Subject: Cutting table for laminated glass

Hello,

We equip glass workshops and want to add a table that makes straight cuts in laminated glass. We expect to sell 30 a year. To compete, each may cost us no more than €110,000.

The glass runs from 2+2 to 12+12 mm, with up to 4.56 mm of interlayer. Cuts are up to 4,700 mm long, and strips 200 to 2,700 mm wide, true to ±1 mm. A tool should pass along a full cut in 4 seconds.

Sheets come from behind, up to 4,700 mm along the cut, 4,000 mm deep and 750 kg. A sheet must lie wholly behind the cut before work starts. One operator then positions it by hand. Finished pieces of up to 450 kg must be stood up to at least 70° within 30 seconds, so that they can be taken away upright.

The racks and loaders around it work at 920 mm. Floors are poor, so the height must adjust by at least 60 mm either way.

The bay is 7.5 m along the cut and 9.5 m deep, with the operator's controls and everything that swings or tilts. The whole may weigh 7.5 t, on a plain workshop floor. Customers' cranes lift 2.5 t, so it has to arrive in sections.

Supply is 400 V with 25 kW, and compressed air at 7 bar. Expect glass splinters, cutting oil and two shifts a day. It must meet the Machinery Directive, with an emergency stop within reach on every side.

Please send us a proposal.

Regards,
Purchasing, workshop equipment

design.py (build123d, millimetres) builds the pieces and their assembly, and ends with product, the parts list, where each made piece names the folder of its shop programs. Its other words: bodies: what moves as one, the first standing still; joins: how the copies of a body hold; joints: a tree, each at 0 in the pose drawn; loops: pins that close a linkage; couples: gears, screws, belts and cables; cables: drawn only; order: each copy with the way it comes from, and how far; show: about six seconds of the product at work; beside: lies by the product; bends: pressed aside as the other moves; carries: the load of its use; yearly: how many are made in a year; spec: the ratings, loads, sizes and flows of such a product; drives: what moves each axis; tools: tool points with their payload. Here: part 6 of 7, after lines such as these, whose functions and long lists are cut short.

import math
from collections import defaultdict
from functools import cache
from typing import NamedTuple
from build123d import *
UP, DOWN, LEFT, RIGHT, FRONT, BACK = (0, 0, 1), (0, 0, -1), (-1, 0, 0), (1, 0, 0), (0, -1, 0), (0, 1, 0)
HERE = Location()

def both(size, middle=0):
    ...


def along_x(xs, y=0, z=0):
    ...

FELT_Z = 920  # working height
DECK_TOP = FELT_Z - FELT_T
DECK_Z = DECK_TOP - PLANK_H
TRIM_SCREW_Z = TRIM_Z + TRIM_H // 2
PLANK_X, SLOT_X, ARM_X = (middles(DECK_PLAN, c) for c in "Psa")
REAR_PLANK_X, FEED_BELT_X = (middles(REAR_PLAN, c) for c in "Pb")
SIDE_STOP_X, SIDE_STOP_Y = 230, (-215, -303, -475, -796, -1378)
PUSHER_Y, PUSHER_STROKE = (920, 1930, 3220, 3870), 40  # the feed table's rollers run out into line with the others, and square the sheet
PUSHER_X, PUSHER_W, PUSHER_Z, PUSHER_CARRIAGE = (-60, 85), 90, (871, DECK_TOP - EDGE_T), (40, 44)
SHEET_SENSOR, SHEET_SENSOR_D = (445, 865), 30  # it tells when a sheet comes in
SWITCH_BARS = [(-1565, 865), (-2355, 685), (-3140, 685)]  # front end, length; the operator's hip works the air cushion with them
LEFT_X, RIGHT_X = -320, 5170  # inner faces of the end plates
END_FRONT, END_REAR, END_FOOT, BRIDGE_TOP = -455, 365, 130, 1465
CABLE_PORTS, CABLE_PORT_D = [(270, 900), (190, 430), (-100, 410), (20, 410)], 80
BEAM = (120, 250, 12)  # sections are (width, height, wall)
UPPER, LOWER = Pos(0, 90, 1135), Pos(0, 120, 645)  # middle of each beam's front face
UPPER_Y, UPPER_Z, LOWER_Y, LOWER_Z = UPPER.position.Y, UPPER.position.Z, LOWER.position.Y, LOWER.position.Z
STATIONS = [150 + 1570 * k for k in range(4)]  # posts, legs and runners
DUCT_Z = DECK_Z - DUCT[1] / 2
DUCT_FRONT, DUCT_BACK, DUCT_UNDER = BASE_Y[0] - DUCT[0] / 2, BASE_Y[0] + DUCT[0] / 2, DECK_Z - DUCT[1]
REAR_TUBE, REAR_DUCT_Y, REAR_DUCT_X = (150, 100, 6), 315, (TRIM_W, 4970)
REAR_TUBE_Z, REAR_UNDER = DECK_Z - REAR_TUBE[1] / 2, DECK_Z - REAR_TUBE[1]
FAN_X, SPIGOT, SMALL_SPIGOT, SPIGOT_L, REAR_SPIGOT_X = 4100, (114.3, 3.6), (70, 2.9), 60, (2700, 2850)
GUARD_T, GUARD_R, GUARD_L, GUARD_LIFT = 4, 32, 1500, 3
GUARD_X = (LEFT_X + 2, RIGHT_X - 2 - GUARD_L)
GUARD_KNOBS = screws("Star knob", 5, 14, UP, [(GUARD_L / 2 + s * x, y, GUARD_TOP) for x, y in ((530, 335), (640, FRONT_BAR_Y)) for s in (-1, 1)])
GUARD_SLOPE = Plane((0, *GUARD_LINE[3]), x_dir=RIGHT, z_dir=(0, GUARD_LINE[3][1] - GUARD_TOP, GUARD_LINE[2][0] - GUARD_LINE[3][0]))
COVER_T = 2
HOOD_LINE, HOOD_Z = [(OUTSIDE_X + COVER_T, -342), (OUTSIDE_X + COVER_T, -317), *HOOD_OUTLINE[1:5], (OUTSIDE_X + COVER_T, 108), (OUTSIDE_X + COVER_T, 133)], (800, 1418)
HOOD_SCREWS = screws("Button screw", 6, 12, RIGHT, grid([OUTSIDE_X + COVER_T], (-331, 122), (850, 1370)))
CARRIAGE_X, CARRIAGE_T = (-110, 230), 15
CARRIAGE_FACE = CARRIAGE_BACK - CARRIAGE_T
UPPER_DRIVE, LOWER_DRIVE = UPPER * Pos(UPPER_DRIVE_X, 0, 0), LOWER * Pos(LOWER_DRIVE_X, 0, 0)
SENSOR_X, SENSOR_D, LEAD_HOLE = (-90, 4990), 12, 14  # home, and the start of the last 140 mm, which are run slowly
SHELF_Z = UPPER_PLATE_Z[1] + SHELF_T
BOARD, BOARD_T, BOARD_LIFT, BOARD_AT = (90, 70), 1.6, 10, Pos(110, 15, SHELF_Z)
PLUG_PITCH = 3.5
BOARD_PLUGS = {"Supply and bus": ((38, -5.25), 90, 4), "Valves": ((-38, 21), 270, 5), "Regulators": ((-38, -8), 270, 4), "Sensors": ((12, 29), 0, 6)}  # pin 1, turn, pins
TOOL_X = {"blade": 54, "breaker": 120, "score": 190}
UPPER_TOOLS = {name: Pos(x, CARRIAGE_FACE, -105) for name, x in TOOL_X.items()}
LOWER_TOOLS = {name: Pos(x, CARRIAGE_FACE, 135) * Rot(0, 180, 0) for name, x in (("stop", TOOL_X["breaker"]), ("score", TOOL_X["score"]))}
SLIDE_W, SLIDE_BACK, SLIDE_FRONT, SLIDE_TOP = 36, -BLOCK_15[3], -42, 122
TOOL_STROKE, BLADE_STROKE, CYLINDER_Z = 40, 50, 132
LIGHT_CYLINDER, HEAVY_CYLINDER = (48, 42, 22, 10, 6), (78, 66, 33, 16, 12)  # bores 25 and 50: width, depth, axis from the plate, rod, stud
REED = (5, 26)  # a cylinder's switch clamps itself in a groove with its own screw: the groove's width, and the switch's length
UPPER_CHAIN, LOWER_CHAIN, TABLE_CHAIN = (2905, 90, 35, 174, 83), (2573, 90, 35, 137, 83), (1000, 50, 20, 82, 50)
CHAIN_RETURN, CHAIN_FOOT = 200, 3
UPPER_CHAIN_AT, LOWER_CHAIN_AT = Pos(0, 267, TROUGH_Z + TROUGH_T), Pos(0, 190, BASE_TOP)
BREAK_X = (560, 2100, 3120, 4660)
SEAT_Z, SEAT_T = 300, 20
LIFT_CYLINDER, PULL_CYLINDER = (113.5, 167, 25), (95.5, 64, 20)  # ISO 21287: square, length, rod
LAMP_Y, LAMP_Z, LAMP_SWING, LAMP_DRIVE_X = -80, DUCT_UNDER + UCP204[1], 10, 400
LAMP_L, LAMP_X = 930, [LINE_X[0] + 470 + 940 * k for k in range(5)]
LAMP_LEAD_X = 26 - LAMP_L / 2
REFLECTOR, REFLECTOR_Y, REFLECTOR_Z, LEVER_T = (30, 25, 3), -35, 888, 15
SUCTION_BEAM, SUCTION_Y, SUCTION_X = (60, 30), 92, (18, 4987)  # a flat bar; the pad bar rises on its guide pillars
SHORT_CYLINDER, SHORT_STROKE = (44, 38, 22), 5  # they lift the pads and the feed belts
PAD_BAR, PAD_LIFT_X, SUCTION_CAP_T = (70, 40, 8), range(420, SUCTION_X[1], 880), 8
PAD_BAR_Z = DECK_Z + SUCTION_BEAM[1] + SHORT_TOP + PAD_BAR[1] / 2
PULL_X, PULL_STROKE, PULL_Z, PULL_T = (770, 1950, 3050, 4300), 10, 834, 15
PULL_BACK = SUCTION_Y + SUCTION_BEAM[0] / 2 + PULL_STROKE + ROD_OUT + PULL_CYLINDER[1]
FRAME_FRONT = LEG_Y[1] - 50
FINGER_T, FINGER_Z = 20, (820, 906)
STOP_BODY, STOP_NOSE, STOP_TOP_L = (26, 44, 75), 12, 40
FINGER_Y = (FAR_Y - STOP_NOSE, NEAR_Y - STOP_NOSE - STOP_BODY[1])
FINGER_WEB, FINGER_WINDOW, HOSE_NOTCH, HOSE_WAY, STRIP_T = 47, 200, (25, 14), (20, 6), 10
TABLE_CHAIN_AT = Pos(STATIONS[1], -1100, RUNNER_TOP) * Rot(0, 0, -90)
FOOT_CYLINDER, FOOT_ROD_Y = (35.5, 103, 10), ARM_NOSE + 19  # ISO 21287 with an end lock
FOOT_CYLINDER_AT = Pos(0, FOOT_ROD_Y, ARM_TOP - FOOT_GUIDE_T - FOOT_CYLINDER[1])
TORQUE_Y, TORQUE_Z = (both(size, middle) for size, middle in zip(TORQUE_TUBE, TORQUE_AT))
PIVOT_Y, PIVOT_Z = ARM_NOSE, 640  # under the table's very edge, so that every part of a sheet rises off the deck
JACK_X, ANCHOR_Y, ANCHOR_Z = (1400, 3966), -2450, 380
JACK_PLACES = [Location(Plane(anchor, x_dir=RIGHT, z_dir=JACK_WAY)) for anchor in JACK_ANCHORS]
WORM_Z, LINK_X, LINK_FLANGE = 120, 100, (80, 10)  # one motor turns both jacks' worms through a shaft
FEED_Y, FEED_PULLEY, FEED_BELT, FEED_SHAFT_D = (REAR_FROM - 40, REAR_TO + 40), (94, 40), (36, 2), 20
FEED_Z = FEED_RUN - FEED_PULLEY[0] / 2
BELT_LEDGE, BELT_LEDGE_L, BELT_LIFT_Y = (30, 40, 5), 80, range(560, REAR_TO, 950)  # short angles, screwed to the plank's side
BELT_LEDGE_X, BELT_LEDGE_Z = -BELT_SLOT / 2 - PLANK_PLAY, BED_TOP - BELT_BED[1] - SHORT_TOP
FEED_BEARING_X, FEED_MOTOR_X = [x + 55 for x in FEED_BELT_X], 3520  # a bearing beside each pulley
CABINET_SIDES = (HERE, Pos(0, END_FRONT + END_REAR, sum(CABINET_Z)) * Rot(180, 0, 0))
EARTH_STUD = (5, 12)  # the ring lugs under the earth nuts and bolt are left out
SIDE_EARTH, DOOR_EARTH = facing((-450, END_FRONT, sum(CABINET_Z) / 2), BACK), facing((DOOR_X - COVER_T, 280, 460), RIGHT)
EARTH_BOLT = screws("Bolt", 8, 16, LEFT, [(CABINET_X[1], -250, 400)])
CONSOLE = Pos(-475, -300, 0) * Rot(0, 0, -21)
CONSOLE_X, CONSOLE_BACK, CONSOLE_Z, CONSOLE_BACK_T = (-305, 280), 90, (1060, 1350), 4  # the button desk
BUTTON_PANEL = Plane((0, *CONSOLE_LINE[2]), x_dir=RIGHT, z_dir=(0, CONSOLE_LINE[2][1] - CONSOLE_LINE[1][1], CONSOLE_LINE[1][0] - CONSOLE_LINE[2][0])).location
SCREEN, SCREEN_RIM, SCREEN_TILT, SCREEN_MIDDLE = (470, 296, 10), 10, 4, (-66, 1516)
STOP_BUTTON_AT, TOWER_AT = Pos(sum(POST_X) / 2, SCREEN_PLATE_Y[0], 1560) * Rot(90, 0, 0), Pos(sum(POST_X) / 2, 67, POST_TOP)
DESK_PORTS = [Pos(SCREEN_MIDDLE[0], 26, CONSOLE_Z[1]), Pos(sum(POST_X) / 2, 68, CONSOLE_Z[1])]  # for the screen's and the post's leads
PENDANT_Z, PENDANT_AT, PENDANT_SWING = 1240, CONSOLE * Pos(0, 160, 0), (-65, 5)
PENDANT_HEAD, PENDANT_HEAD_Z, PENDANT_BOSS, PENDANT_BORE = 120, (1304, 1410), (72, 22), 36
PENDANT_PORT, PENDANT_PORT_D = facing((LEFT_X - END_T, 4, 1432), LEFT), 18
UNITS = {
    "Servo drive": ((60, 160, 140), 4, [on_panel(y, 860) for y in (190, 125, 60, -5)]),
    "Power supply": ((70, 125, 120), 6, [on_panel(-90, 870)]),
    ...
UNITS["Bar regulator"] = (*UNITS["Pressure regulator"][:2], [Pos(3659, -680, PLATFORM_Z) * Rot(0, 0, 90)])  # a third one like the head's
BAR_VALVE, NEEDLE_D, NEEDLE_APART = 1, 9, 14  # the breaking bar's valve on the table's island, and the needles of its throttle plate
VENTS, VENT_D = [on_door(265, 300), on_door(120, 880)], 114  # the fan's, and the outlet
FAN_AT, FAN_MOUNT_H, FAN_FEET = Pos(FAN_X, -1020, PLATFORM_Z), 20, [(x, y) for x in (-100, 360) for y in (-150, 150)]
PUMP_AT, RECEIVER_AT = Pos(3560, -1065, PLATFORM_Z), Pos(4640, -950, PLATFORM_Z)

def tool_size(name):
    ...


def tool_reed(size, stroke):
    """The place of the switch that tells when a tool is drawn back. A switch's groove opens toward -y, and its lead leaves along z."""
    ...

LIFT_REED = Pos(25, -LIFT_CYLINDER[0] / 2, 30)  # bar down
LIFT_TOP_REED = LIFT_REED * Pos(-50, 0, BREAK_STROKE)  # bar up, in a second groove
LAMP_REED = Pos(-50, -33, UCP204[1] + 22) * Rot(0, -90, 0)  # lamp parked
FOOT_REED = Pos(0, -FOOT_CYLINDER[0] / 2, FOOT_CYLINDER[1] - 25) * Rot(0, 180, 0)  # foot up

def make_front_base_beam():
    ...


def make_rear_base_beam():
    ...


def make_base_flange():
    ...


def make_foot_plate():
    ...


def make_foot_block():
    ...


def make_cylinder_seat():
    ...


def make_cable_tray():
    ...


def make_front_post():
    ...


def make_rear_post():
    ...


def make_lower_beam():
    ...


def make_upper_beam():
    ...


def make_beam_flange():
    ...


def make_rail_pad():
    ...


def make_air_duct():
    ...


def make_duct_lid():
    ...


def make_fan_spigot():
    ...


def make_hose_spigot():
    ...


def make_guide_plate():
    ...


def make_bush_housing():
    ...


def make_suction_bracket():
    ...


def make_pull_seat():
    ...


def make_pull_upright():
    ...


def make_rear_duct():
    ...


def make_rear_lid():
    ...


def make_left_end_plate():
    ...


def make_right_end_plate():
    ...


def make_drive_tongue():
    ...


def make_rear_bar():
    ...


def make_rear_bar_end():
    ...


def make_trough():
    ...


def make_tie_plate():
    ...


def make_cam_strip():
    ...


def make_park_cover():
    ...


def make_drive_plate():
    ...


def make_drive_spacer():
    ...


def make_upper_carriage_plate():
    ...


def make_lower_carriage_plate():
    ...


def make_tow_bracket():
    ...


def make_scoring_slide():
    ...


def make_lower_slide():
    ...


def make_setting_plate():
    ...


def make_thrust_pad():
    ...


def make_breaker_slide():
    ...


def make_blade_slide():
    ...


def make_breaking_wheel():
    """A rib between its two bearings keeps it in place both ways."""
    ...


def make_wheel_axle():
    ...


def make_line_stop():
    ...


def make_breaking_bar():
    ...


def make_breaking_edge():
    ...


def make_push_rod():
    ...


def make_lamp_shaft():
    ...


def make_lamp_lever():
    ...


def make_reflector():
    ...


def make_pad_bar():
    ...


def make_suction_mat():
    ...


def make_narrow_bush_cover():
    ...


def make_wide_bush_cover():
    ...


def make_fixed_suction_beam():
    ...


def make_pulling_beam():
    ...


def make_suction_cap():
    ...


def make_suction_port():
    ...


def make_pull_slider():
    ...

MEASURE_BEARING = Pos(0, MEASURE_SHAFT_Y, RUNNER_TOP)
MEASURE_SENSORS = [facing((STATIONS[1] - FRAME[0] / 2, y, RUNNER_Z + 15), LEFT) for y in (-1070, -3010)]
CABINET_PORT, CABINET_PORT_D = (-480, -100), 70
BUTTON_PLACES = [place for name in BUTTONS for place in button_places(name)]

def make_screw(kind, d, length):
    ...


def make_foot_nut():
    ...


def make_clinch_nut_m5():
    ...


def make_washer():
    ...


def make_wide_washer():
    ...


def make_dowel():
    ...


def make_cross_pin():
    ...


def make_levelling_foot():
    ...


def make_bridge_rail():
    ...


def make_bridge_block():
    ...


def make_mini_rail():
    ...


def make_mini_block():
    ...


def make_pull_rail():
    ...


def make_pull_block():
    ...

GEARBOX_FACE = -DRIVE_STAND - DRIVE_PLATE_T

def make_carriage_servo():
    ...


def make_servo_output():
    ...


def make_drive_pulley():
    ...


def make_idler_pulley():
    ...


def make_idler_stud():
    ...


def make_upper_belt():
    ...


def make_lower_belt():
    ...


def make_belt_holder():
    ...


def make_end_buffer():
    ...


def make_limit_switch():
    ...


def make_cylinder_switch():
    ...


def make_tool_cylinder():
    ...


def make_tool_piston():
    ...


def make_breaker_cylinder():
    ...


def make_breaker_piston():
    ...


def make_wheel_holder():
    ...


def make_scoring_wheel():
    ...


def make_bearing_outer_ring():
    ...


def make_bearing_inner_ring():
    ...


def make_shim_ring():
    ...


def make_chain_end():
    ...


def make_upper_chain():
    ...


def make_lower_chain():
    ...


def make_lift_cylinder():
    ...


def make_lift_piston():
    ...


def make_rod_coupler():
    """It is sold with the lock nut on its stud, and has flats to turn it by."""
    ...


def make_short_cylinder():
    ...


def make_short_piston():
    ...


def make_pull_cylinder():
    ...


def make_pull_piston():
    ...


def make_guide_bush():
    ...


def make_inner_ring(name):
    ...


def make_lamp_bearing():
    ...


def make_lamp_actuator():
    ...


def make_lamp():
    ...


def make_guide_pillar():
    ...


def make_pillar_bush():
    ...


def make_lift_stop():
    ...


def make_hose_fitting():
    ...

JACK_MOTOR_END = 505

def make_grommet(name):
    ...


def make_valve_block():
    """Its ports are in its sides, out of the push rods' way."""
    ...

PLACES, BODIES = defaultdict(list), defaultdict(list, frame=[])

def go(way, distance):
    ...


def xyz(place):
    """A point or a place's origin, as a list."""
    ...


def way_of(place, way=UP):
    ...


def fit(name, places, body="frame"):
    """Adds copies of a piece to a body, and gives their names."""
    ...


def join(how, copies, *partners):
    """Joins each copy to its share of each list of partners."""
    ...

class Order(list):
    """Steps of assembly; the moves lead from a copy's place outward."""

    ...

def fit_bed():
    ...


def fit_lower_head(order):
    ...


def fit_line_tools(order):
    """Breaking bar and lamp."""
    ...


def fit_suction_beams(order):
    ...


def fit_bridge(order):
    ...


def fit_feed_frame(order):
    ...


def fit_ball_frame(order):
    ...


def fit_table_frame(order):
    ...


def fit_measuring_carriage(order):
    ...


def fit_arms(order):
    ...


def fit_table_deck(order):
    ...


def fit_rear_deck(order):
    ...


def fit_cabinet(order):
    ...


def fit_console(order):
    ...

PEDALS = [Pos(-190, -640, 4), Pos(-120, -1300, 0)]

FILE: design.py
def fit_covers(order):
    steps = Order()
    hood = steps.put(fit("Drive hood", HERE))
    for z, way in ((HOOD_Z[0] - COVER_T, DOWN), (HOOD_Z[1], UP)):
        steps.weld("Hood lid", Pos(0, 0, z), [hood], go(way, 50))
    order.group("drive hood", steps, go(RIGHT, 300))
    order.screw(HOOD_SCREWS)
    for k, place in enumerate(along_x(GUARD_X)):
        order.put(fit("Guard washer", [place * spot * Pos(0, 0, -GUARD_T - GUARD_LIFT) for spot in GUARD_KNOBS.spots]), go(UP, 100))
        guard = order.put(fit("Guard", place))
        order.screw(GUARD_KNOBS.at(place))
        if k == 0:
            order.fix("glue", fit("Name plate", GUARD_SLOPE.location), [guard], go(FRONT, 300))
    order.put(fit("Pedal hood", PEDALS[0] * Pos(0, 0, -4)), go(LEFT, 600))
    join("rests", order.put(fit("Pedal", PEDALS), go(LEFT, 900))[:1], ["Pedal hood-1"])
    for name, felt, way in (("Glass", "Double", FRONT), ("Glass offcut", "Rear double", BACK), ("Railing pane", "Widest", FRONT)):
        order.fix("rests", fit(name, Pos(0, 0, FELT_Z)), [[f"{felt} felt-1"]], go(UP, 40), go(way, 4600))


ORDER = Order()
ORDER.group("bed", fit_bed())
for stage in (fit_lower_head, fit_line_tools, fit_suction_beams, fit_bridge, fit_feed_frame, fit_table_frame, fit_measuring_carriage, fit_arms, fit_table_deck, fit_rear_deck, fit_ball_frame, fit_cabinet, fit_console, fit_covers):
    stage(ORDER)


# ================================================================ cables and hoses
# Rails and what they feed:
#   400 V 3~, 40 A: mains cable, isolator, breaker row (6 A supply, 20 A drives, 32 A lamps, and motor breakers for jacks, fan and pump).
#     Earth: from the mains cable to a bolt in the end plate; from there to the door, the cabinet and the terminal row, and on
#       by each motor's and lamp's own core.
#     Contactor 1: four servo drives (3 A, 9 A peak each), for the upper, the lower and the measuring carriage and the feed belts;
#       each feeds its motor and reads its encoder by its own cables, and drive 3 also releases its brake.
#     Contactor 2: five two-pole 10 A breakers, each with a two-pole solid-state relay and one lamp of 7.5 A; 26 A in the fullest phase.
#     Contactors 3 and 4, interlocked, 4 with two phases crossed: both on terminal 0, the jacks' one motor and its brake, 6.4 A.
#     Contactor 5: fan, 6.2 A, on terminal 1. Contactor 6: vacuum pump, 1.6 A, on terminal 2.
#   24 V, 10 A: power supply. Motion controller, fieldbus terminals, safety relay, cabinet fan, panel PC, signal tower, laser, radio.
#     Fieldbus inputs: six limit switches, the jacks' end switches, the sheet sensor, three switch bars, two pedals, push buttons.
#     Fieldbus outputs: contactor coils, lamp relays.
#   24 V through the safety relay, 4 A: the coils' common, both dump valves, and every valve, which the bus works:
#     Table valve island, one valve each: 0 lamp, 1 breaking bar, 2 pulling beam, 3 pad lifts, 4 and 5 vacuum, 6 belt lifts, 7 flap,
#       8 arm feet, 9 air to the six stop valves, 10 side stops. Its inputs: bar down, bar up, lamp parked, feet up, air pressure, front and rear vacuum.
#       Its node gives the breaking bar's regulator 24 V (0.2 A) and 0 to 10 V.
#     Lower valve block: scoring wheel with its regulator, line stop. Its inputs: both slides down.
#     Valve board (1 A), through the upper chain: 0 to 10 V to both regulators, and by the distributor the blade, breaker and
#       scoring valves and the oiler. Its inputs, by the distributor: three slides up, and the edge sensor.
#   Five stop buttons lie in series in both channels of the safety relay. It drops that 24 V at once, so that both dump valves
#     exhaust every cylinder; the drives brake for 0.3 s, and then it takes their torque off and drops all contactors.
#     Without air the bar and the lower tools sink, a spring parks the lamp, and raised feet stay in their end locks.
#   Air, 7 bar, set to 6: service unit with its dump valve, then the two heads, and by a non-return valve the receiver,
#     the second dump valve and the table valve island. Vacuum: pump, table valve island, pad bars.
#     The breaking bar's valve has a supply of its own, from that dump valve through the bar's regulator, and throttles both its exhausts.
#   Air cushion: fan, flap, duct, planks; two hoses link the rear duct.
# Lower head, breaking bar and lamp share the room under the line: each moves only while the switches show the other two out of it.
# The bar rises to the sheet at low pressure; its regulator then ramps up, at most to a limit set by the cut's length and the vacuum's hold.
#   The four bar-up switches, in series, end the push, and the valve draws the bar down.
# The scoring wheels go down only between the two edges that the edge sensor finds.
# The arms rise only while a button is held, all four feet show up, and the air has pressure.
# A cable of several cores, and the pair of hoses to a double-acting cylinder, are each drawn as one line
CABLES = []
AIR, GREY_LEAD, YELLOW_LEAD, EARTH = "#2f6fb5 plastic", "#8d9094 rubber", "#d9a520 rubber", "#8fb52f rubber"


def cable(d, *corners, finish="black rubber"):
    """Straight runs between corners, (x, y, z) or (x, y, z, body), bent at four diameters."""
    bodies, points = [c[3] if len(c) > 3 else "frame" for c in corners], [Vector(*c[:3]) for c in corners]
    runs = [b - a for a, b in zip(points, points[1:])]
    room = [run.length * (0.9 if k in (0, len(runs) - 1) else 0.48) for k, run in enumerate(runs)]
    through = [[bodies[0], xyz(points[0]), xyz(runs[0].normalized())]]
    for k, (before, after) in enumerate(zip(runs, runs[1:])):
        back = min(4 * d * math.tan(math.radians(before.get_angle(after) / 2)) + 1, *room[k : k + 2])
        through += [[bodies[k + 1], xyz(points[k + 1] + run.normalized() * s), xyz(run.normalized())] for run, s in ((before, -back), (after, back))]
    through.append([bodies[-1], xyz(points[-1]), xyz(runs[-1].normalized())])
    CABLES.append({"d": d, "finish": finish, "through": through})


def on(body, *points):
    return [(*p[:3], body) for p in points]


def terminal(name, way, row, copy=0, out=0):
    """A terminal, coil or port on a unit's face, or a point so far out from it."""
    (wide, high, deep), ways, places = UNITS[name]
    return xyz(places[copy] * Pos(wide * ((way + 0.5) / ways - 0.5), 0.3 * row * high, deep + out))


def from_cabinet(name, way, port, slot, copy=0):
    """From the underside of a terminal, through one of sixteen places in a port of the left end plate."""
    (_, high, deep), (x, y, z) = UNITS[name][0], terminal(name, way, -1, copy)
    x, at = x + 0.07 * deep, [c + 15 * (k - 1.5) for c, k in zip(CABLE_PORTS[port], divmod(slot, 4))]
    low = min(at[1], 440)
    corners = [(x, y, z - high / 8), (x, y, low), (x, at[0], low), (x, *at), (LEFT_X + 30, *at)]
    if abs(y - at[0]) < 90 and at[1] == low:
        corners[1:3] = [(x, y, low + 60)] if z > 600 else []
    elif at[1] == low:
        del corners[3]
    return corners


def through_chain(size, place, lane, body):
    long, _, link, high, _ = size
    r = (high - link) / 2
    loop = [(-1.04 * r * math.sin(math.radians(a)), high / 2 - 1.04 * r * math.cos(math.radians(a))) for a in range(15, 180, 30)]
    points = [xyz(place * Pos(x, lane, z)) for x, z in [(long + 60, link / 2 + 2), *loop, (CHAIN_RETURN + 50, high - link / 2)]]
    return points[:4] + on(body, *points[4:])


def reed_lead(place, out):
    """From the end of a cylinder's switch, so far along its groove."""
    return [xyz(place * Pos(0, REED[0] / 2 + 0.5, REED[1] / 2 + s)) for s in (0, out)]


def board_pin(plug, pin):
    at, turn, _ = BOARD_PLUGS[plug]
    return xyz(UPPER * BOARD_AT * Pos(*at, BOARD_LIFT + BOARD_T + 1) * Rot(0, 0, turn) * Pos(PLUG_PITCH * pin, 0, 0))


def in_tray(slot, *xs):
    return [(x, -146 + 13 * (slot % 6), SEAT_Z + 10 + 13 * (slot // 6)) for x in xs]


def to_table(name, way, slot, x, copy=0):
    """From the cabinet along the tray, and at x out over the front base beam."""
    lane = in_tray(slot, 0, x - 150)
    return [*from_cabinet(name, way, 2 + slot // 16, slot % 16, copy), (-120, lane[0][1], lane[0][2] + 15), *lane, (x, lane[0][1], 385), (x, -450, 385)]


def up_to_trough(way, slot, dx, dy):
    return [*from_cabinet("Terminal row", way, 0, slot), (-150 + dx, 325 + dy, 940), (-150 + dx, 325 + dy, 1200)]


def island(way, row, high):
    """From a port of the table's valve island up to a height: its valves' outlets are row 1, its supplies and inputs row -1."""
    x, y, z = terminal("Table valve island", way, row)
    return [(x, y, z), (x, y, high)]


def to_bridge(way, x, row=1):
    start = island(way, row, 430 + 6 * way + 30 * (row < 0))
    return [*start, (start[0][0], -75 - 8 * way, start[1][2]), (x, -75 - 8 * way, start[1][2])]


def wire_cabinet():
    def link(a, b, d=4):
        p, q = terminal(*a), terminal(*b)
        cable(d, p, (-531, *p[1:]), (-531, *q[1:]), q, finish=GREY_LEAD)

    link(("Breaker row", 0, 1), ("Power supply", 0, -1))
    for k, breaker in enumerate((1, 2, 3, 3, 4, 5)):
        link(("Breaker row", breaker, 1), ("Contactor", 0, 1, k))
        link(("Safety relay", 5, 1), ("Contactor", 2, 1, k), 3)
        link(("Fieldbus terminals", k, 1), ("Contactor", 1, 1, k), 3)
    for k in range(4):
        link(("Contactor", k % 3, -1, 0), ("Servo drive", 0, 1, k))
        link(("Safety relay", 4, 1), ("Servo drive", 2, 1, k), 3)
        link(("Motion controller", k % 3, 1), ("Servo drive", 3, 1, k))
    for k in range(5):
        link(("Contactor", 1, -1, 1), ("Lamp breakers", k, -1))
        link(("Lamp breakers", k, 1), ("Lamp relay", 0, 1, k))
        link(("Fieldbus terminals", 3 + k, -1), ("Lamp relay", 1, 1, k))
    for k, way in ((2, 0), (3, 0), (4, 1), (5, 2)):
        link(("Contactor", 1, -1, k), ("Terminal row", way, 1))
    link(("Contactor", 2, -1, 2), ("Contactor", 2, -1, 3), 3)  # each opens the other's coil
    link(("Power supply", 5, 1), ("Motion controller", 1, -1))
    link(("Power supply", 4, 1), ("Safety relay", 0, -1))
    link(("Motion controller", 2, -1), ("Fieldbus terminals", 7, 1))
    link(("Safety relay", 3, -1), ("Motion controller", 0, -1))
    for k in (4, 14, 15):
        link(("Power supply", k % 4 + 1, -1), ("Terminal row", k, 1), 3)
    for k in (3, 5, 6, 7, 8, 9, 10, 11, 12, 13, 16, 17, 18, 19):
        link(("Fieldbus terminals", k % 3, -1), ("Terminal row", k, 1), 3)
    for k in (7, 8, 9, 16, 21, 22):  # valves
        link(("Safety relay", 5, -1), ("Terminal row", k, 1), 3)
    link(("Safety relay", 1, -1), ("Terminal row", 20, 1), 3)  # stop buttons
    (x, y, z), start = xyz(UNITS["Isolator"][2][0] * Pos(0, 33, 40)), terminal("Breaker row", 0, -1)
    cable(8, (x, y, z), (x, y, z + 45), (-490, y - 25, z + 45), (-490, *start[1:]), start)
    bolt, door, front, rear = (xyz(place * Pos(0, 0, up)) for place, up in ((EARTH_BOLT.spots[0], 5.3), (DOOR_EARTH, EARTH_STUD[1]), *((side * SIDE_EARTH, EARTH_STUD[1]) for side in CABINET_SIDES)))
    hub, rail_end = (-385, *bolt[1:]), terminal("Terminal row", 23, -1)
    for way in (
        [(x, y + 20, 400), (x, y + 20, z)],
        [(-470, rail_end[1], 450), (-470, *rail_end[1:]), rail_end],
        [(-470, -200, 400), (-470, 320, 400), *on("cabinet door", (-505, *door[1:]), door)],
        [(front[0], -405, 450), (front[0], -405, front[2]), front],
        [(-400, -200, 385), (rear[0], 310, 385), (rear[0], 310, rear[2]), rear],
    ):
        cable(4, bolt, hub, *way, finish=EARTH)
    x, middle, _ = terminal("Terminal row", 4, -1)
    for side, finish in ((-1, "#b9482f rubber"), (1, GREY_LEAD)):  # 24 V and 0 V
        y, z, fan = middle + 2 * side, 430 + 2 * side, xyz(VENTS[0] * Pos(4 * side, 60, 24))
        cable(3, (x, y, 533), (-500, y, 533), (-490, y, z), (-490, 325, z), *on("cabinet door", (*fan[:2], 410), fan), finish=finish)


def wire_floor():
    (x, y), mains = CABINET_PORT, xyz(UNITS["Isolator"][2][0] * Pos(0, -33, 45))
    cable(20, (-800, -4150, 10), (-650, -3880, 10), (-330, -3520, 10), (35, -3000, 10), (35, -300, 10), (x, y - 180, 10), (x, y - 12, 60), (x, y - 12, 235), (mains[0], y + 120, 195), (*mains[:2], 195), mains)
    inlet = terminal("Air service unit", 0, -1)
    cable(14, (-870, -4150, 7), (-550, -3680, 7), (-370, -3300, 7), (5, -2600, 7), (5, inlet[1] - 150, 7), (-30, inlet[1], 150), (-30, *inlet[1:]), inlet, finish=GREY_LEAD)

    def to_cabinet(k):
        end = terminal("Terminal row", 19 - k, -1)
        return [(x + 12 * (k - 1), y + 15, 10), (x + 12 * (k - 1), y + 15, 300), (-455, end[1], 460), (-455, *end[1:]), end]

    for k, pedal in enumerate(PEDALS):
        px, py, pz = xyz(pedal)
        cable(6, (px + 100, py, pz + 16), (px + 150, py, pz + 16), (px + 170, py + 70, 4), (px + 170, -340, 4), (-400, -340, 4), *to_cabinet(k))
    under = TRIM_SCREW_Z - 20
    for (front, _), (rear, long) in zip(SWITCH_BARS, SWITCH_BARS[1:]):
        cable(5, (-26, rear + long, TRIM_SCREW_Z), (-26, front, TRIM_SCREW_Z))
    end = sum(SWITCH_BARS[0]) - 30
    cable(5, (-26, end, under), (-26, end, 780), (-26, -500, 700), (-26, -500, 10), *to_cabinet(2))

    def entry(k, side, out):
        """A stop box's cable entry, and a point so far out from it."""
        return [xyz(UNITS["Stop box"][2][k] * Pos(side * (34 + s), 0, 25)) for s in (0, out)]

    def hop(k, *way):
        """Each lead takes both channels out and back."""
        start, end = entry(k, 1, 60), entry(k + 1, -1, 60)
        cable(6, *start, *way, *end[::-1], finish=YELLOW_LEAD)

    low, first = FRAME_FRONT - 4, entry(0, -1, 60)
    cable(6, *to_table("Terminal row", 20, 16, 280), (280, -2960, 330), (first[1][0], -3140, 330), *first[::-1], finish=YELLOW_LEAD)
    hop(0, (794, low, 260), (4506, low, 260))
    hop(1, (4694, low, 260), (4940, low, 260), (4940, -490, 260), (5220, -490, 260), (5220, 166, 400))
    hop(2, (5220, 420, 560), (75, 420, 560), (75, 420, 690), (75, 1049, 690))


def wire_console():
    def local(*points):
        return on("console", *(xyz(CONSOLE * Pos(*p)) for p in points))

    (x, y, _), (_, port_y, port_z), (screen, post) = xyz(PENDANT_AT), xyz(PENDANT_PORT), (xyz(place) for place in DESK_PORTS)
    socket, top = SCREEN_MIDDLE[1] - 62, PENDANT_HEAD_Z[1] + PENDANT_BOSS[1]
    for side, (unit, way), inside in (
        (-3.2, ("Motion controller", 1), [(screen[0], 40, PENDANT_Z + 40), (*screen[:2], 1325), (*screen[:2], socket)]),
        (3.2, ("Safety relay", 2), [(post[0], 60, PENDANT_Z + 20), (*post[:2], 1320), (*post[:2], STOP_BUTTON_AT.position.Z - 11)]),
    ):
        lane, z = 325 + 14 + 2 * side, port_z + side
        to_port = [*from_cabinet(unit, way, 0, 2 + (side > 0)), (-165, lane, 940), (-165, lane, 1200), (-270, 270, 1300 + side), (-270, port_y, 1300 + side), (-270, port_y, z)]
        cable(6, *to_port, (x + side, port_y, z), (x + side, y + 70, top + 55), (x + side, y, top + 55), (x + side, y, PENDANT_Z + 70), *local((side, 160, PENDANT_Z), (side, 60, PENDANT_Z), *inside))
    backs = sorted((xyz(place * Pos(0, 0, -COVER_T - 42)) for place in BUTTON_PLACES), key=lambda p: p[0])
    lift = Vector(way_of(BUTTON_PANEL)) * -12
    for a, b in zip(backs, backs[1:]):
        cable(2, *local(a, xyz(Vector(a) + lift), xyz(Vector(b) + lift), b), finish=GREY_LEAD)
    to_screen = [(screen[0] + 4, screen[1], 1320), (screen[0] + 4, screen[1], socket)]
    cable(2, *local(backs[-1], xyz(Vector(backs[-1]) + 2 * lift), (120, 50, 1310), *to_screen), finish=GREY_LEAD)
    tower = xyz(TOWER_AT * Pos(0, 0, -COVER_T - 42))
    cable(2, *local(tower, (*tower[:2], 1610), (post[0] - 24, post[1], 1590), (post[0] - 24, post[1], 1420), (post[0] - 4.5, post[1], 1380), (post[0] - 4.5, post[1], 1320), *to_screen), finish=GREY_LEAD)
    for front, x in ((-74, -110), (-86, 205)):
        cable(3, *local((x, front, CONSOLE_Z[0] + 8), (x, -65, CONSOLE_Z[0] + 8)))


def wire_bridge():
    for k, (d, y) in enumerate(((10, GEARBOX_FACE - 150), (7, GEARBOX_FACE - 185))):
        x, socket_y, z = xyz(UPPER_DRIVE * Pos(0, y, 56))
        back, low = UPPER_Y + BEAM[0] + 8, 982 - 14 * k
        cable(d, *from_cabinet("Servo drive", k, 0, 12 + k), (-200, back + 12, 1040 - 14 * k), (0, back, 1040 - 14 * k), (4850, back, 1040 - 14 * k), (5020, back, low), (5140, 50, low), (5350, socket_y, low), (5350, socket_y, z + 70), (x, socket_y, z + 70), (x, socket_y, z))
        x, socket_y, z = xyz(LOWER_DRIVE * Pos(0, y, 56))
        cable(d, *from_cabinet("Servo drive", k, 2, 15 - k, 1), (-150, socket_y, 440), (-150, socket_y, z + 70), (x, socket_y, z + 70), (x, socket_y, z))
    for k, x in enumerate(SENSOR_X):
        cable(4, *from_cabinet("Terminal row", 10 + k, 0, 4 + k), (-220, 250 + 8 * k, 1135), (x, 250 + 8 * k, 1135), (x, UPPER_Y + 14, UPPER_Z))
        cable(4, *from_cabinet("Terminal row", 12 + k, 1, 12 + k), (-220, 360, 450), (-220, 360, LOWER_Z), (x, 360, LOWER_Z), (x, LOWER_Y + 14, LOWER_Z))
    x, y = SHEET_SENSOR
    cable(4, *from_cabinet("Fieldbus terminals", 4, 1, 11), (-190, 448, 450), (-190, 448, 690), (x, 448, 690), (x, y, 690), (x, y, DECK_TOP - 40))
    for k, d in enumerate((10, 7)):
        y, z = 420 + 14 * k, FEED_Z + 12 - 24 * k
        cable(d, *from_cabinet("Servo drive", k, 1, 14 + k, 3), (-190, y, 450), (-190, y, 690), (3900, y, 690), (3900, y, z), (3900, FEED_Y[0], z), (FEED_MOTOR_X + 280, FEED_Y[0], z))

    laser, radio = terminal("Line laser", 0, -1), terminal("Radio receiver", 0, 1)
    for way in range(2):
        x, y, z = terminal("Bridge junction", way, 1)
        cable(4 - way, *up_to_trough(14 + way, 8 + way, -14, 16 * way - 8), (-200, 250, 1300), (x + 50 + 8 * way, y, 1340), (x + 50 + 8 * way, y, z), (x, y, z))
    first, second = (terminal("Bridge junction", way, -1) for way in range(2))
    cable(4, first, (-230, *first[1:]), (-230, 10, 1390), (-100, 0, 1440), (5040, 0, 1440), (5070, *laser[1:]), laser)
    cable(3, second, (-215, *second[1:]), (-190, 262, 1378), (-164, 333, 1378), (1200, 333, 1378), (1230, 276, 1378), (1250, 276, BRIDGE_TOP + 6), (1300, radio[1], BRIDGE_TOP + 2), (1930, radio[1], BRIDGE_TOP + 2), (1960, radio[1], radio[2] - 2), (radio[0] - 9, radio[1], radio[2] - 2), finish=GREY_LEAD)


def wire_upper_head():
    head, deck, rise = "upper carriage", UPPER_Z + SHELF_Z, CARRIAGE_X[1] + 14  # at the far end the lines stay 22 from the end plate

    def over(d, start, end, z, finish=GREY_LEAD):
        cable(d, *on(head, start, (*start[:2], z), (*end[:2], z), end), finish=finish)

    def through_shelf(x, y, z):
        return [(x, 50, z), (x, 50, deck + 25), (x, y, deck + 25), (x, y, deck - 35)]

    plug, chain = board_pin("Supply and bus", 1), through_chain(UPPER_CHAIN, UPPER_CHAIN_AT, -15, head)
    cable(8, *up_to_trough(9, 1, 10, -10), (0, 328, 1162), (3080, 328, 1162), (3080, *chain[0][1:]), *chain[1:-1], *on(head, (rise, *chain[-1][1:]), (rise, plug[1], 1420), (*plug[:2], 1420), plug), finish=YELLOW_LEAD)
    supply, outlet = terminal("Head valve island", 7, -1), terminal("Air service unit", 0, 1)
    chain = through_chain(UPPER_CHAIN, UPPER_CHAIN_AT, 15, head)
    feed = [outlet, (-20, *outlet[1:]), (-20, 335, outlet[2]), (-140, 335, outlet[2]), (-140, 335, 1200), (0, 345, 1162), (3130, 345, 1162), (3130, *chain[0][1:])]
    cable(8, *feed, *chain[1:-1], *on(head, (rise, *chain[-1][1:]), (rise, supply[1], 1455), (*supply[:2], 1455), supply), finish="white plastic")
    coils = [terminal("Wheel oiler", 0, 1), *(terminal("Head valve island", way, 1) for way in (1, 3, 5))]
    for k, coil in enumerate(coils):  # each lead takes 24 V out and the switched way back
        over(3.5, terminal("Head distributor", k, 1), coil, 1438 + 4 * k, (YELLOW_LEAD, "black rubber")[k % 2])
    (wide, _, _), _, (box,) = UNITS["Head distributor"]
    for name, side in (("Valves", 8), ("Sensors", -8)):
        pin, (x, y, z) = board_pin(name, 2), xyz(box * Pos(wide / 2, side, 14))
        cable(5, *on(head, pin, (*pin[:2], 1408), (x + 10, y, 1408), (x + 10, y, z), (x, y, z)))
    for k in range(2):  # 24 V, 0 V and the set-point
        for pin, row in ((0, 1), (1, -1), (2 + k, 1)):
            over(2, board_pin("Regulators", pin), terminal("Pressure regulator", 0, row, k), 1436)
    for k, (tool, stroke, hole) in enumerate((("blade", BLADE_STROKE, -20), ("breaker", TOOL_STROKE, 112), ("score", TOOL_STROKE, 128))):
        place = UPPER * UPPER_TOOLS[tool]
        start, (x, y, z) = terminal("Head valve island", 1 + 2 * k, -1), xyz(place * Pos(0, -22, CYLINDER_Z + stroke + 45))
        if k:  # by way of its regulator
            over(4, start, terminal("Pressure regulator", 1, 1, k - 1), 1455)
            start = terminal("Pressure regulator", 1, -1, k - 1)
        cable(4, *on(head, start, (*start[:2], 1448), *through_shelf(hole, -5, 1448), (x, y, z + 25), (x, y, z)))
        pin = terminal("Head distributor", k, -1)
        cable(2.5, *on(head, pin, (*pin[:2], 1410), *through_shelf(hole, 1, 1410), *reed_lead(place * tool_reed(tool_size(tool), stroke), 25)[::-1]), finish=YELLOW_LEAD)
    pin, (x, y, z) = terminal("Head distributor", 3, -1), terminal("Edge sensor", 0, 1)
    cable(3, *on(head, pin, (*pin[:2], 1415), *through_shelf(120, 7, 1415), (x, y - 14, deck - 70), (x, y - 14, z), (x, y, z)))
    start, x = Vector(terminal("Wheel oiler", 0, -1)), TOOL_X["score"] + 10
    drip = on("upper score", (x, -22, 1090), (x, -22, 1005), (x, UPPER_Y + CARRIAGE_FACE + SLIDE_FRONT, 1000))
    cable(3, *on(head, xyz(start), (start.X, start.Y, 1430), *through_shelf(120, -14, 1430), (x, -22, deck - 70)), *drip, finish="clear")


def wire_lower_head():
    """Every line of the head stays behind the cylinders' fronts, clear of the push rods."""
    head, rise, outlet = "lower carriage", CARRIAGE_X[1] + 14, terminal("Air service unit", 0, 1)
    (wide, high, deep), _, (place,) = UNITS["Lower valve block"]
    x0, y0, z0 = xyz(place * Pos(0, 0, deep / 2))
    for k, (lane, finish) in enumerate(((-15, "black rubber"), (15, AIR))):
        chain, x = through_chain(LOWER_CHAIN, LOWER_CHAIN_AT, lane, head), x0 + 1.5 * lane
        start = [outlet, (-5, *outlet[1:]), (-5, 380, outlet[2]), (200, 380, 372)] if k else [*from_cabinet("Terminal row", 16, 2, 11), *in_tray(11, 0)]
        turn = 2720 + 40 * k
        cable(7, *start, (turn - 100, *start[-1][1:]), (turn, start[-1][1], 372), (turn, *chain[0][1:]), *chain[1:-1], *on(head, (rise, *chain[-1][1:]), (rise, y0, 486), (x, y0, 486), (x, y0, z0 - high / 2)), finish=finish)
    side = x0 + wide / 2
    for k, tool in enumerate(LOWER_TOOLS.values()):
        (x, y, z), port, socket = xyz(LOWER * tool * Pos(0, -16, CYLINDER_Z + TOOL_STROKE + 45)), z0 + 15 - 10 * k, z0 - 5 - 10 * k
        cable(4, *on(head, (side, y, port), (side + 32 - 8 * k, y, port), (side + 32 - 8 * k, y, z - 22 - 8 * k), (x, y, z - 22 - 8 * k), (x, y, z)), finish=AIR)
        lead = reed_lead(LOWER * tool * tool_reed(LIGHT_CYLINDER, TOOL_STROKE), 22 + 6 * k)
        cable(2.5, *on(head, *lead, (side + 16, 33, lead[1][2]), (side + 16, 33, socket), (side, 33, socket)))
    for k, x in enumerate(LAMP_X):
        hole = x + LAMP_LEAD_X
        drop = hole + 110 * any(abs(hole - rod_x) < 100 for rod_x in BREAK_X)
        lane, lead = in_tray(k + 6, 0, drop - 140), on("lamp", (drop, -45, 760), (hole, REFLECTOR_Y, 810), (hole, REFLECTOR_Y, REFLECTOR_Z + REFLECTOR[2]))
        cable(6, *from_cabinet("Lamp relay", 0, 2, 6 + k, k), (-120, lane[0][1], lane[0][2] + 15), *lane, (drop, lane[0][1], 420), (drop, -45, 600), *lead, finish="#b9482f rubber")


def wire_table():
    x, y, z = xyz(Pos(STATIONS[1] + 240, 0, 107) * MEASURE_BEARING)
    for k, d in enumerate((10, 7)):
        cable(d, *to_table("Servo drive", k, k, x + 70 + 20 * k, 2), (x + 70 + 20 * k, y + 90, 385), (x + 70 + 20 * k, y + 90, 660), (x + 70 + 20 * k, y, z + 12 - 24 * k), (x, y, z + 12 - 24 * k))
    for k, place in enumerate(MEASURE_SENSORS):
        x, y, z = xyz(place * Pos(0, 0, -14))
        cable(4, *to_table("Terminal row", 5 + k, 12 + k, 1860 + 10 * k), (1812, -600, 510), (1812, y, 510), (1812, y, z), (x, y, z))
    for k, (d, way, end) in enumerate(((9, 0, (JACK_MOTOR_END, 0, WORM_Z)), (5, 3, (JACK_MOTOR_END, -40, WORM_Z)))):  # the motor, and the end switches
        (x, y, z), lane = xyz(JACK_PLACES[1] * Pos(end)), 3360 + 12 * k
        cable(d, *to_table("Terminal row", way, 2 + k, 3430 + 12 * k), (lane, -560, 310), (lane, -2300 + 12 * k, 310), (x + 70, -2300 + 12 * k, 310), (x + 70, y, z), *on("jacks", (x, y, z)))
    x, y, z = xyz(FAN_AT * Pos(205, 55, 364))
    cable(11, *to_table("Terminal row", 1, 4, x), (x, -560, 385), (x, -560, z), (x, y, z))
    x, y, z = xyz(PUMP_AT * Pos(0, -60, 175))
    cable(8, *to_table("Terminal row", 2, 5, 3730), (3730, -560, 385), (3730, y, z + 70), (x, y, z + 70), (x, y, z))
    cable(7, *to_table("Terminal row", 7, 13, 3750), (3740, -817, 440), *island(9, -1, 440)[::-1])
    x, y, z = terminal("Dump valve", 0, 1)
    cable(5, *to_table("Terminal row", 22, 18, x), (x, -560, 385), (x, -560, z + 40), (x, y, z + 40), (x, y, z), finish=YELLOW_LEAD)
    x, y, z = terminal("Air service unit", 1, -1)
    cable(5, *from_cabinet("Terminal row", 21, 1, 10), (-190, 462, 438), (-10, 462, 438), (-10, 462, z), (-10, y, z), (x, y, z), finish=YELLOW_LEAD)

def pipe_table():
    def over(d, start, end, z, finish=AIR):
        cable(d, start, (*start[:2], z), (*end[:2], z), end, finish=finish)

    outlet, (x, y, z) = terminal("Air service unit", 0, 1), xyz(RECEIVER_AT * Pos(0, 0, 270))
    cable(12, outlet, (-35, *outlet[1:]), (-35, 395, outlet[2]), (200, 395, 400), (x - 140, 395, 400), (x - 140, -560, 400), (x, -560, 400), (x, -560, z + 70), (x, y + 120, z + 70), (x, y + 120, z), finish=AIR)
    inlet = terminal("Dump valve", 1, 1)
    cable(12, (x, y - 120, z), (x, y - 120, z + 70), (x - 110, y - 120, z + 70), (x - 110, -600, z + 50), (inlet[0], -600, 600), (*inlet[:2], 520), inlet, finish=AIR)
    over(12, terminal("Dump valve", 1, -1), terminal("Table valve island", 8, -1), 520)
    x, y, z = xyz(PUMP_AT * Pos(15, 100, 250))
    cable(12, (x, y, z), (x, y, z + 60), *island(6, -1, z + 60)[::-1], finish=GREY_LEAD)
    for k, source in enumerate((terminal("Dump valve", 0, -1), *(terminal("Table valve island", way, 1) for way in (4, 5)))):
        over(4, source, terminal("Pressure switch", 0, 1, k), 450 + 8 * k)
        over(3, terminal("Pressure switch", 0, -1, k), terminal("Table valve island", 3 + k, -1), 410 + 5 * k, "black rubber")

    over(8, terminal("Dump valve", 1, -1), terminal("Bar regulator", 1, 1), 540)
    over(8, terminal("Bar regulator", 1, -1), terminal("Table valve island", 10, -1), 505)
    over(4, terminal("Table valve island", 9, -1), terminal("Bar regulator", 0, 1), 430, "black rubber")
    side, way = LIFT_CYLINDER[0] / 2 - 0.75, to_bridge(BAR_VALVE, BREAK_X[2] + 150)
    cable(12, *way, (BREAK_X[2], -130, 400), (BREAK_X[2], -side, 400), finish=AIR)
    for a, b in zip(BREAK_X, BREAK_X[1:]):
        cable(12, (a + side, -30, 420), (b - side, -30, 420), finish=AIR)
    for way, reed, out in ((1, LIFT_REED, 140), (7, LIFT_TOP_REED, 60)):
        reeds = [reed_lead(place * reed, out) for place in along_x(BREAK_X, 0, SEAT_Z)]
        for first, second in zip(reeds, reeds[1:]):
            cable(2.5, *first, *second[::-1])
        cable(2.5, *to_bridge(way, reeds[2][1][0] + 60, -1), *reeds[2][::-1])
    cable(6, *to_bridge(0, 270), (270, LAMP_Y, LAMP_Z), (LAMP_DRIVE_X - 75, LAMP_Y, LAMP_Z), finish=AIR)
    lead = reed_lead(Pos(LAMP_DRIVE_X, LAMP_Y, DUCT_UNDER) * LAMP_REED, 40)
    cable(2.5, *to_bridge(0, lead[1][0], -1), *lead[::-1])
    side, y = PULL_CYLINDER[0] / 2 - 0.75, PULL_BACK - PULL_CYLINDER[1] / 2
    cable(8, *to_bridge(2, 5050), (5050, -50, 400), (5050, 270, 400), (5050, 270, PULL_Z), (4900, y, PULL_Z), (PULL_X[-1] + side, y, PULL_Z), finish=AIR)
    for a, b in zip(PULL_X, PULL_X[1:]):
        cable(8, (a + side, y, PULL_Z), (b - side, y, PULL_Z), finish=AIR)

    tip, z, end = SUCTION_X[0] - 24, DECK_Z + SUCTION_BEAM[1] + 15, SHORT_CYLINDER[0] / 2
    for body, y, x in (("frame", -SUCTION_Y - 16, -100), ("pulling beam", SUCTION_Y + 16, -160)):
        cable(6, *to_bridge(3, x), (x, -50, z) if y > 0 else (x, y, z - 100), *on(body, (x, y, z), (PAD_LIFT_X[0] - end, y, z)), finish=AIR)
        for a, b in zip(PAD_LIFT_X, PAD_LIFT_X[1:]):
            cable(6, *on(body, (a + end, y, z), (b - end, y, z)), finish=AIR)
    cable(12, *to_bridge(4, -70), *on("front pads", (-70, -SUCTION_Y, PAD_BAR_Z), (tip, -SUCTION_Y, PAD_BAR_Z)), finish=GREY_LEAD)
    cable(12, *to_bridge(5, -135), (-135, -50, PAD_BAR_Z), *on("rear pads", (-135, SUCTION_Y, PAD_BAR_Z), (tip, SUCTION_Y, PAD_BAR_Z)), finish=GREY_LEAD)

    z, first = BELT_LEDGE_Z + 12, BELT_LIFT_Y[0]

    def to_lift(x, way):
        """Up beside the belt to one end of a bed's first cylinder."""
        return [(x + 20.5, first + way * 100, 700), (x + 20.5, first + way * 100, z), (x + 12, first + way * 50, z), (x + 12, first + way * end, z)]

    cable(4, *to_bridge(6, 3450), (3450, -50, 400), (3450, first + 100, 400), (3450, first + 100, 700), *to_lift(FEED_BELT_X[-1], 1), finish=AIR)
    for x in FEED_BELT_X:
        for a, b in zip(BELT_LIFT_Y, BELT_LIFT_Y[1:]):
            cable(4, (x - 12, a + end, z), (x - 12, b - end, z), finish=AIR)
    for a, b in zip(FEED_BELT_X, FEED_BELT_X[1:]):
        cable(4, *to_lift(a, 1)[::-1], *to_lift(b, -1), finish=AIR)
    x, z, side = SIDE_STOP_X - 70, PUSHER_Z[0] + 12, PUSHER_W / 2
    cable(4, *to_bridge(10, 3470), (3470, -50, 400), (3470, 780, 400), (3470, 780, 700), (x, 780, 700), (x, 780, z), (x, PUSHER_Y[0] - side, z), finish=AIR)
    for a, b in zip(PUSHER_Y, PUSHER_Y[1:]):
        cable(4, (x, a + side, z), (x, b - side, z), finish=AIR)
    cable(6, *island(7, 1, 560), (FAN_X + 115, -445, 560), (FAN_X + 115, -445, DUCT_Z - 30), finish=AIR)
    cable(112, (FAN_X, FAN_AT.position.Y + 300, DUCT_Z), (FAN_X, DUCT_FRONT - SPIGOT_L - 70, DUCT_Z), finish=GREY_LEAD)
    rear = REAR_DUCT_Y + REAR_TUBE[0] / 2 + SPIGOT_L
    for x in REAR_SPIGOT_X:
        cable(68, (x, DUCT_FRONT - SPIGOT_L, DUCT_Z), (x, -750, DUCT_Z), (x, -750, 90), (x, 820, 90), (x, 820, REAR_TUBE_Z), (x, rear, REAR_TUBE_Z), finish=GREY_LEAD)


def wire_arms():
    """Hose and lead cross to the torque tube close to its pivot, and lie along its top."""
    side, top, face, port = FOOT_CYLINDER[0] / 2, PIVOT_Z + TORQUE_Z[1], PIVOT_Y + TORQUE_Y[0] - 6, FOOT_CYLINDER_AT.position.Z + 8

    def to_tube(start, lane, x, z):
        return [*start, (lane, *start[1][1:]), (lane, ANCHOR_Y, 310), (lane, -2960, 330), (x, -2960, 330), (x, -3180, 330), (x, -3270, 480), *on("arms", (x, face, 590), (x, face, z))]

    x = ARM_X[-1] - 70
    cable(6, *to_tube(island(8, 1, 440), 3384, x, port), *on("arms", (x, FOOT_ROD_Y, port), (ARM_X[-1] - side, FOOT_ROD_Y, port)))
    reeds = [reed_lead(place * FOOT_CYLINDER_AT * FOOT_REED, 82) for place in along_x(ARM_X)]
    cable(2.5, *to_tube(island(2, -1, 420), 3392, x + 20, top + 6), *on("arms", *reeds[-1][::-1]))
    for a, b, first, second in zip(ARM_X, ARM_X[1:], reeds, reeds[1:]):
        cable(6, *on("arms", *((x, FOOT_ROD_Y, z) for x, z in ((a + side, port), (a + 50, port), (a + 110, top + 4), (b - 110, top + 4), (b - 50, port), (b - side, port)))))
        cable(2.5, *on("arms", *first, *second[::-1]))


def wire_stops():
    """Hoses and leads run beside the fingers, and in the channel under the far cylinder to its valve."""
    body, z, (x0, front, z0) = "measuring carriage", FINGER_Z[0] + 3.5, xyz(UNITS["Stop junction"][2][0] * Pos(0, 0, 5))
    ends, beside, (tail, tip) = both(UNITS["Stop junction"][0][0], x0), FINGER_T / 2 + 2, FINGER_Y

    def to_valve(x, lane, side):
        return [(x + side * beside, tail + HOSE_NOTCH[0] - 3, z), (x + lane, tail + 3, z), (x + lane, tail - STOP_BODY[1] - HOSE_NOTCH[0], z)]

    for side, finish in ((-1, "black rubber"), (1, AIR)):
        chain = through_chain(TABLE_CHAIN, TABLE_CHAIN_AT, 8 * side, body)
        start = [*island(9, 1, 470), (1830, -763, 470)] if side > 0 else to_table("Terminal row", 8, 14, 1845)
        turn = on(body, (chain[-1][0], front - 8, chain[-1][2]), (1790, front - 8, chain[-1][2]), (ends[0], front, z0 + 4 * side))
        cable(5, *start, (start[-1][0], -2260, 600), (1800, -2260, 668), (chain[0][0], -2260, 668), *chain[1:-1], *turn, finish=finish)
        for x in SLOT_X:
            lane, end, past = x + side * beside, ends[x > x0], z0 + 18 * side  # past the buffers
            cable(3, *on(body, (end, front, z0 + 9 * side), (end + math.copysign(40, x - x0), front, past), (lane, front, past), (lane, front, z), *to_valve(x, 7.5 * side, side)), finish=finish)
    for x in SLOT_X:
        cable(3, *on(body, *to_valve(x, 4, 1)[::-1], (x + beside, tip - HOSE_NOTCH[0] - 3, z + 6), (x + 7, tip - 10, z + 6), (x + 7, tip, z + 6)), finish=AIR)


for stage in (wire_cabinet, wire_floor, wire_console, wire_bridge, wire_upper_head, wire_lower_head, wire_table, pipe_table, wire_arms, wire_stops):
    stage()


def copies(name, piece):
    return [place * piece for place in PLACES[name]]


if __name__ == "__main__":
    assembly = Compound(
        children=[
            *copies("Front base beam", make_front_base_beam()),  # Front base beam
            *copies("Cylinder seat", make_cylinder_seat()),  # Cylinder seat
            *copies("Rear base beam", make_rear_base_beam()),  # Rear base beam
            *copies("Base flange", make_base_flange()),  # Base flange
            *copies("Cable tray", make_cable_tray()),  # Cable tray
            *copies("Front post", make_front_post()),  # Front post
            *copies("Rear post", make_rear_post()),  # Rear post
            *copies("Lower beam", make_lower_beam()),  # Lower beam
            *copies("Beam flange", make_beam_flange()),  # Beam flange
            *copies("Rail pad", make_rail_pad()),  # Rail pad
            *copies("Pull seat", make_pull_seat()),  # Pull seat
            *copies("Pull upright", make_pull_upright()),  # Pull upright
            *copies("Air duct", make_air_duct()),  # Air duct
            *copies("Duct lid", make_duct_lid()),  # Duct lid
            *copies("Guide plate", make_guide_plate()),  # Guide plate
            *copies("Suction bracket", make_suction_bracket()),  # Suction bracket
            *copies("Fan spigot", make_fan_spigot()),  # Fan spigot
            *copies("Hose spigot", make_hose_spigot()),  # Hose spigot
            *copies("Rear duct", make_rear_duct()),  # Rear duct
            *copies("Rear lid", make_rear_lid()),  # Rear lid
            *copies("Foot plate", make_foot_plate()),  # Foot plate
            *copies("Foot nut", make_foot_nut()),  # Foot nut
            *copies("Levelling foot", make_levelling_foot()),  # Levelling foot
            *copies("Bridge rail", make_bridge_rail()),  # Bridge rail
            *copies("Bridge block", make_bridge_block()),  # Bridge block
            *copies("Cap screw M5x20", make_screw("Cap screw", 5, 20)),  # Cap screw M5x20
            *copies("Limit switch", make_limit_switch()),  # Limit switch
            *copies("Lead grommet", make_grommet("Lead grommet")),  # Lead grommet
            *copies("Idler pulley", make_idler_pulley()),  # Idler pulley
            *copies("Idler stud", make_idler_stud()),  # Idler stud
            *copies("Drive plate", make_drive_plate()),  # Drive plate
            *copies("Carriage servo", make_carriage_servo()),  # Carriage servo
            *copies("Servo output", make_servo_output()),  # Servo output
            *copies("Button screw M6x20", make_screw("Button screw", 6, 20)),  # Button screw M6x20
            *copies("Drive pulley", make_drive_pulley()),  # Drive pulley
            *copies("Drive spacer", make_drive_spacer()),  # Drive spacer
            *copies("Cap screw M8x70", make_screw("Cap screw", 8, 70)),  # Cap screw M8x70
            *copies("Lower belt", make_lower_belt()),  # Lower belt
            *copies("Belt holder", make_belt_holder()),  # Belt holder
            *copies("Lower carriage plate", make_lower_carriage_plate()),  # Lower carriage plate
            *copies("Cap screw M5x16", make_screw("Cap screw", 5, 16)),  # Cap screw M5x16
            *copies("Cap screw M5x25", make_screw("Cap screw", 5, 25)),  # Cap screw M5x25
            *copies("End buffer", make_end_buffer()),  # End buffer
            *copies("Cap screw M6x20", make_screw("Cap screw", 6, 20)),  # Cap screw M6x20
            *copies("Tow bracket", make_tow_bracket()),  # Tow bracket
            *copies("Chain end", make_chain_end()),  # Chain end
            *copies("Cap screw M5x12", make_screw("Cap screw", 5, 12)),  # Cap screw M5x12
            *copies("Cap screw M4x20", make_screw("Cap screw", 4, 20)),  # Cap screw M4x20
            *copies("Mini rail", make_mini_rail()),  # Mini rail
            *copies("Mini block", make_mini_block()),  # Mini block
            *copies("Cap screw M3x12", make_screw("Cap screw", 3, 12)),  # Cap screw M3x12
            *copies("Lower slide", make_lower_slide()),  # Lower slide
            *copies("Cap screw M3x16", make_screw("Cap screw", 3, 16)),  # Cap screw M3x16
            *copies("Tool cylinder", make_tool_cylinder()),  # Tool cylinder
            *copies("Tool piston", make_tool_piston()),  # Tool piston
            *copies("Cap screw M5x50", make_screw("Cap screw", 5, 50)),  # Cap screw M5x50
            *copies("Cylinder switch", make_cylinder_switch()),  # Cylinder switch
            *copies("Setting plate", make_setting_plate()),  # Setting plate
            *copies("Wide washer", make_wide_washer()),  # Wide washer
            *copies("Wheel holder", make_wheel_holder()),  # Wheel holder
            *copies("Scoring wheel", make_scoring_wheel()),  # Scoring wheel
            *copies("Thrust pad", make_thrust_pad()),  # Thrust pad
            *copies("Line stop", make_line_stop()),  # Line stop
            *copies("Washer", make_washer()),  # Washer
            *copies("Cap screw M8x40", make_screw("Cap screw", 8, 40)),  # Cap screw M8x40
            *copies("Lower valve block", make_valve_block()),  # Lower valve block
            *copies("Cap screw M4x10", make_screw("Cap screw", 4, 10)),  # Cap screw M4x10
            *copies("Lower chain", make_lower_chain()),  # Lower chain
            *copies("Button screw M5x10", make_screw("Button screw", 5, 10)),  # Button screw M5x10
            *copies("Bush housing", make_bush_housing()),  # Bush housing
            *copies("Guide bush", make_guide_bush()),  # Guide bush
            *copies("Bolt M8x30", make_screw("Bolt", 8, 30)),  # Bolt M8x30
            *copies("Lift cylinder", make_lift_cylinder()),  # Lift cylinder
            *copies("Lift piston", make_lift_piston()),  # Lift piston
            *copies("Cap screw M10x35", make_screw("Cap screw", 10, 35)),  # Cap screw M10x35
            *copies("Rod coupler", make_rod_coupler()),  # Rod coupler
            *copies("Lamp shaft", make_lamp_shaft()),  # Lamp shaft
            *copies("Lamp actuator", make_lamp_actuator()),  # Lamp actuator
            *copies("Lamp actuator hub", make_inner_ring("Lamp actuator hub")),  # Lamp actuator hub
            *copies("Set screw M6x5", make_screw("Set screw", 6, 5)),  # Set screw M6x5
            *copies("Lamp lever", make_lamp_lever()),  # Lamp lever
            *copies("Lamp bearing", make_lamp_bearing()),  # Lamp bearing
            *copies("Lamp bearing ring", make_inner_ring("Lamp bearing ring")),  # Lamp bearing ring
            *copies("Cross pin", make_cross_pin()),  # Cross pin
            *copies("Bolt M10x30", make_screw("Bolt", 10, 30)),  # Bolt M10x30
            *copies("Reflector", make_reflector()),  # Reflector
            *copies("Lamp grommet", make_grommet("Lamp grommet")),  # Lamp grommet
            *copies("Button screw M4x10", make_screw("Button screw", 4, 10)),  # Button screw M4x10
            *copies("Lamp", make_lamp()),  # Lamp
            *copies("Cap screw M3x8", make_screw("Cap screw", 3, 8)),  # Cap screw M3x8
            *copies("Push rod", make_push_rod()),  # Push rod
            *copies("Breaking bar", make_breaking_bar()),  # Breaking bar
            *copies("Breaking edge", make_breaking_edge()),  # Breaking edge
            *copies("Sunk screw M5x20", make_screw("Sunk screw", 5, 20)),  # Sunk screw M5x20
            *copies("Pad bar", make_pad_bar()),  # Pad bar
            *copies("Suction port", make_suction_port()),  # Suction port
            *copies("Suction cap", make_suction_cap()),  # Suction cap
            *copies("Hose fitting", make_hose_fitting()),  # Hose fitting
            *copies("Pillar bush", make_pillar_bush()),  # Pillar bush
            *copies("Orifice screw M6x8", make_screw("Orifice screw", 6, 8)),  # Orifice screw M6x8
            *copies("Suction mat", make_suction_mat()),  # Suction mat
            *copies("Short cylinder", make_short_cylinder()),  # Short cylinder
            *copies("Short piston", make_short_piston()),  # Short piston
            *copies("Guide pillar", make_guide_pillar()),  # Guide pillar
            *copies("Lift stop", make_lift_stop()),  # Lift stop
            *copies("Fixed suction beam", make_fixed_suction_beam()),  # Fixed suction beam
            *copies("Sunk screw M4x40", make_screw("Sunk screw", 4, 40)),  # Sunk screw M4x40
            *copies("Cap screw M8x60", make_screw("Cap screw", 8, 60)),  # Cap screw M8x60
            *copies("Narrow bush cover", make_narrow_bush_cover()),  # Narrow bush cover
            *copies("Wide bush cover", make_wide_bush_cover()),  # Wide bush cover
            *copies("Sunk screw M4x16", make_screw("Sunk screw", 4, 16)),  # Sunk screw M4x16
            *copies("Cap screw M6x30", make_screw("Cap screw", 6, 30)),  # Cap screw M6x30
            *copies("Pull rail", make_pull_rail()),  # Pull rail
            *copies("Pull block", make_pull_block()),  # Pull block
            *copies("Pull cylinder", make_pull_cylinder()),  # Pull cylinder
            *copies("Pull piston", make_pull_piston()),  # Pull piston
            *copies("Pulling beam", make_pulling_beam()),  # Pulling beam
            *copies("Pull slider", make_pull_slider()),  # Pull slider
            *copies("Sunk screw M6x30", make_screw("Sunk screw", 6, 30)),  # Sunk screw M6x30
            *copies("Park cover", make_park_cover()),  # Park cover
            *copies("Button screw M6x12", make_screw("Button screw", 6, 12)),  # Button screw M6x12
            *copies("Left end plate", make_left_end_plate()),  # Left end plate
            *copies("Foot block", make_foot_block()),  # Foot block
            *copies("Right end plate", make_right_end_plate()),  # Right end plate
            *copies("Drive tongue", make_drive_tongue()),  # Drive tongue
            *copies("Dowel", make_dowel()),  # Dowel
            *copies("Bolt M16x45", make_screw("Bolt", 16, 45)),  # Bolt M16x45
            *copies("Upper beam", make_upper_beam()),  # Upper beam
            *copies("Trough", make_trough()),  # Trough
            *copies("Clinch nut M5", make_clinch_nut_m5()),  # Clinch nut M5
            *copies("Rear bar", make_rear_bar()),  # Rear bar
            *copies("Rear bar end", make_rear_bar_end()),  # Rear bar end
            *copies("Bolt M10x40", make_screw("Bolt", 10, 40)),  # Bolt M10x40
            *copies("Upper belt", make_upper_belt()),  # Upper belt
            *copies("Upper carriage plate", make_upper_carriage_plate()),  # Upper carriage plate
            *copies("Upper chain", make_upper_chain()),  # Upper chain
            *copies("Cam strip", make_cam_strip()),  # Cam strip
            *copies("Tie plate", make_tie_plate()),  # Tie plate
            *copies("Button screw M8x16", make_screw("Button screw", 8, 16)),  # Button screw M8x16
            *copies("Breaker slide", make_breaker_slide()),  # Breaker slide
            *copies("Breaker cylinder", make_breaker_cylinder()),  # Breaker cylinder
            *copies("Breaker piston", make_breaker_piston()),  # Breaker piston
            *copies("Breaking wheel", make_breaking_wheel()),  # Breaking wheel
            *copies("Bearing outer ring", make_bearing_outer_ring()),  # Bearing outer ring
            *copies("Shim ring", make_shim_ring()),  # Shim ring
            *copies("Bearing inner ring", make_bearing_inner_ring()),  # Bearing inner ring
            *copies("Wheel axle", make_wheel_axle()),  # Wheel axle
            *copies("Scoring slide", make_scoring_slide()),  # Scoring slide
            *copies("Blade slide", make_blade_slide()),  # Blade slide
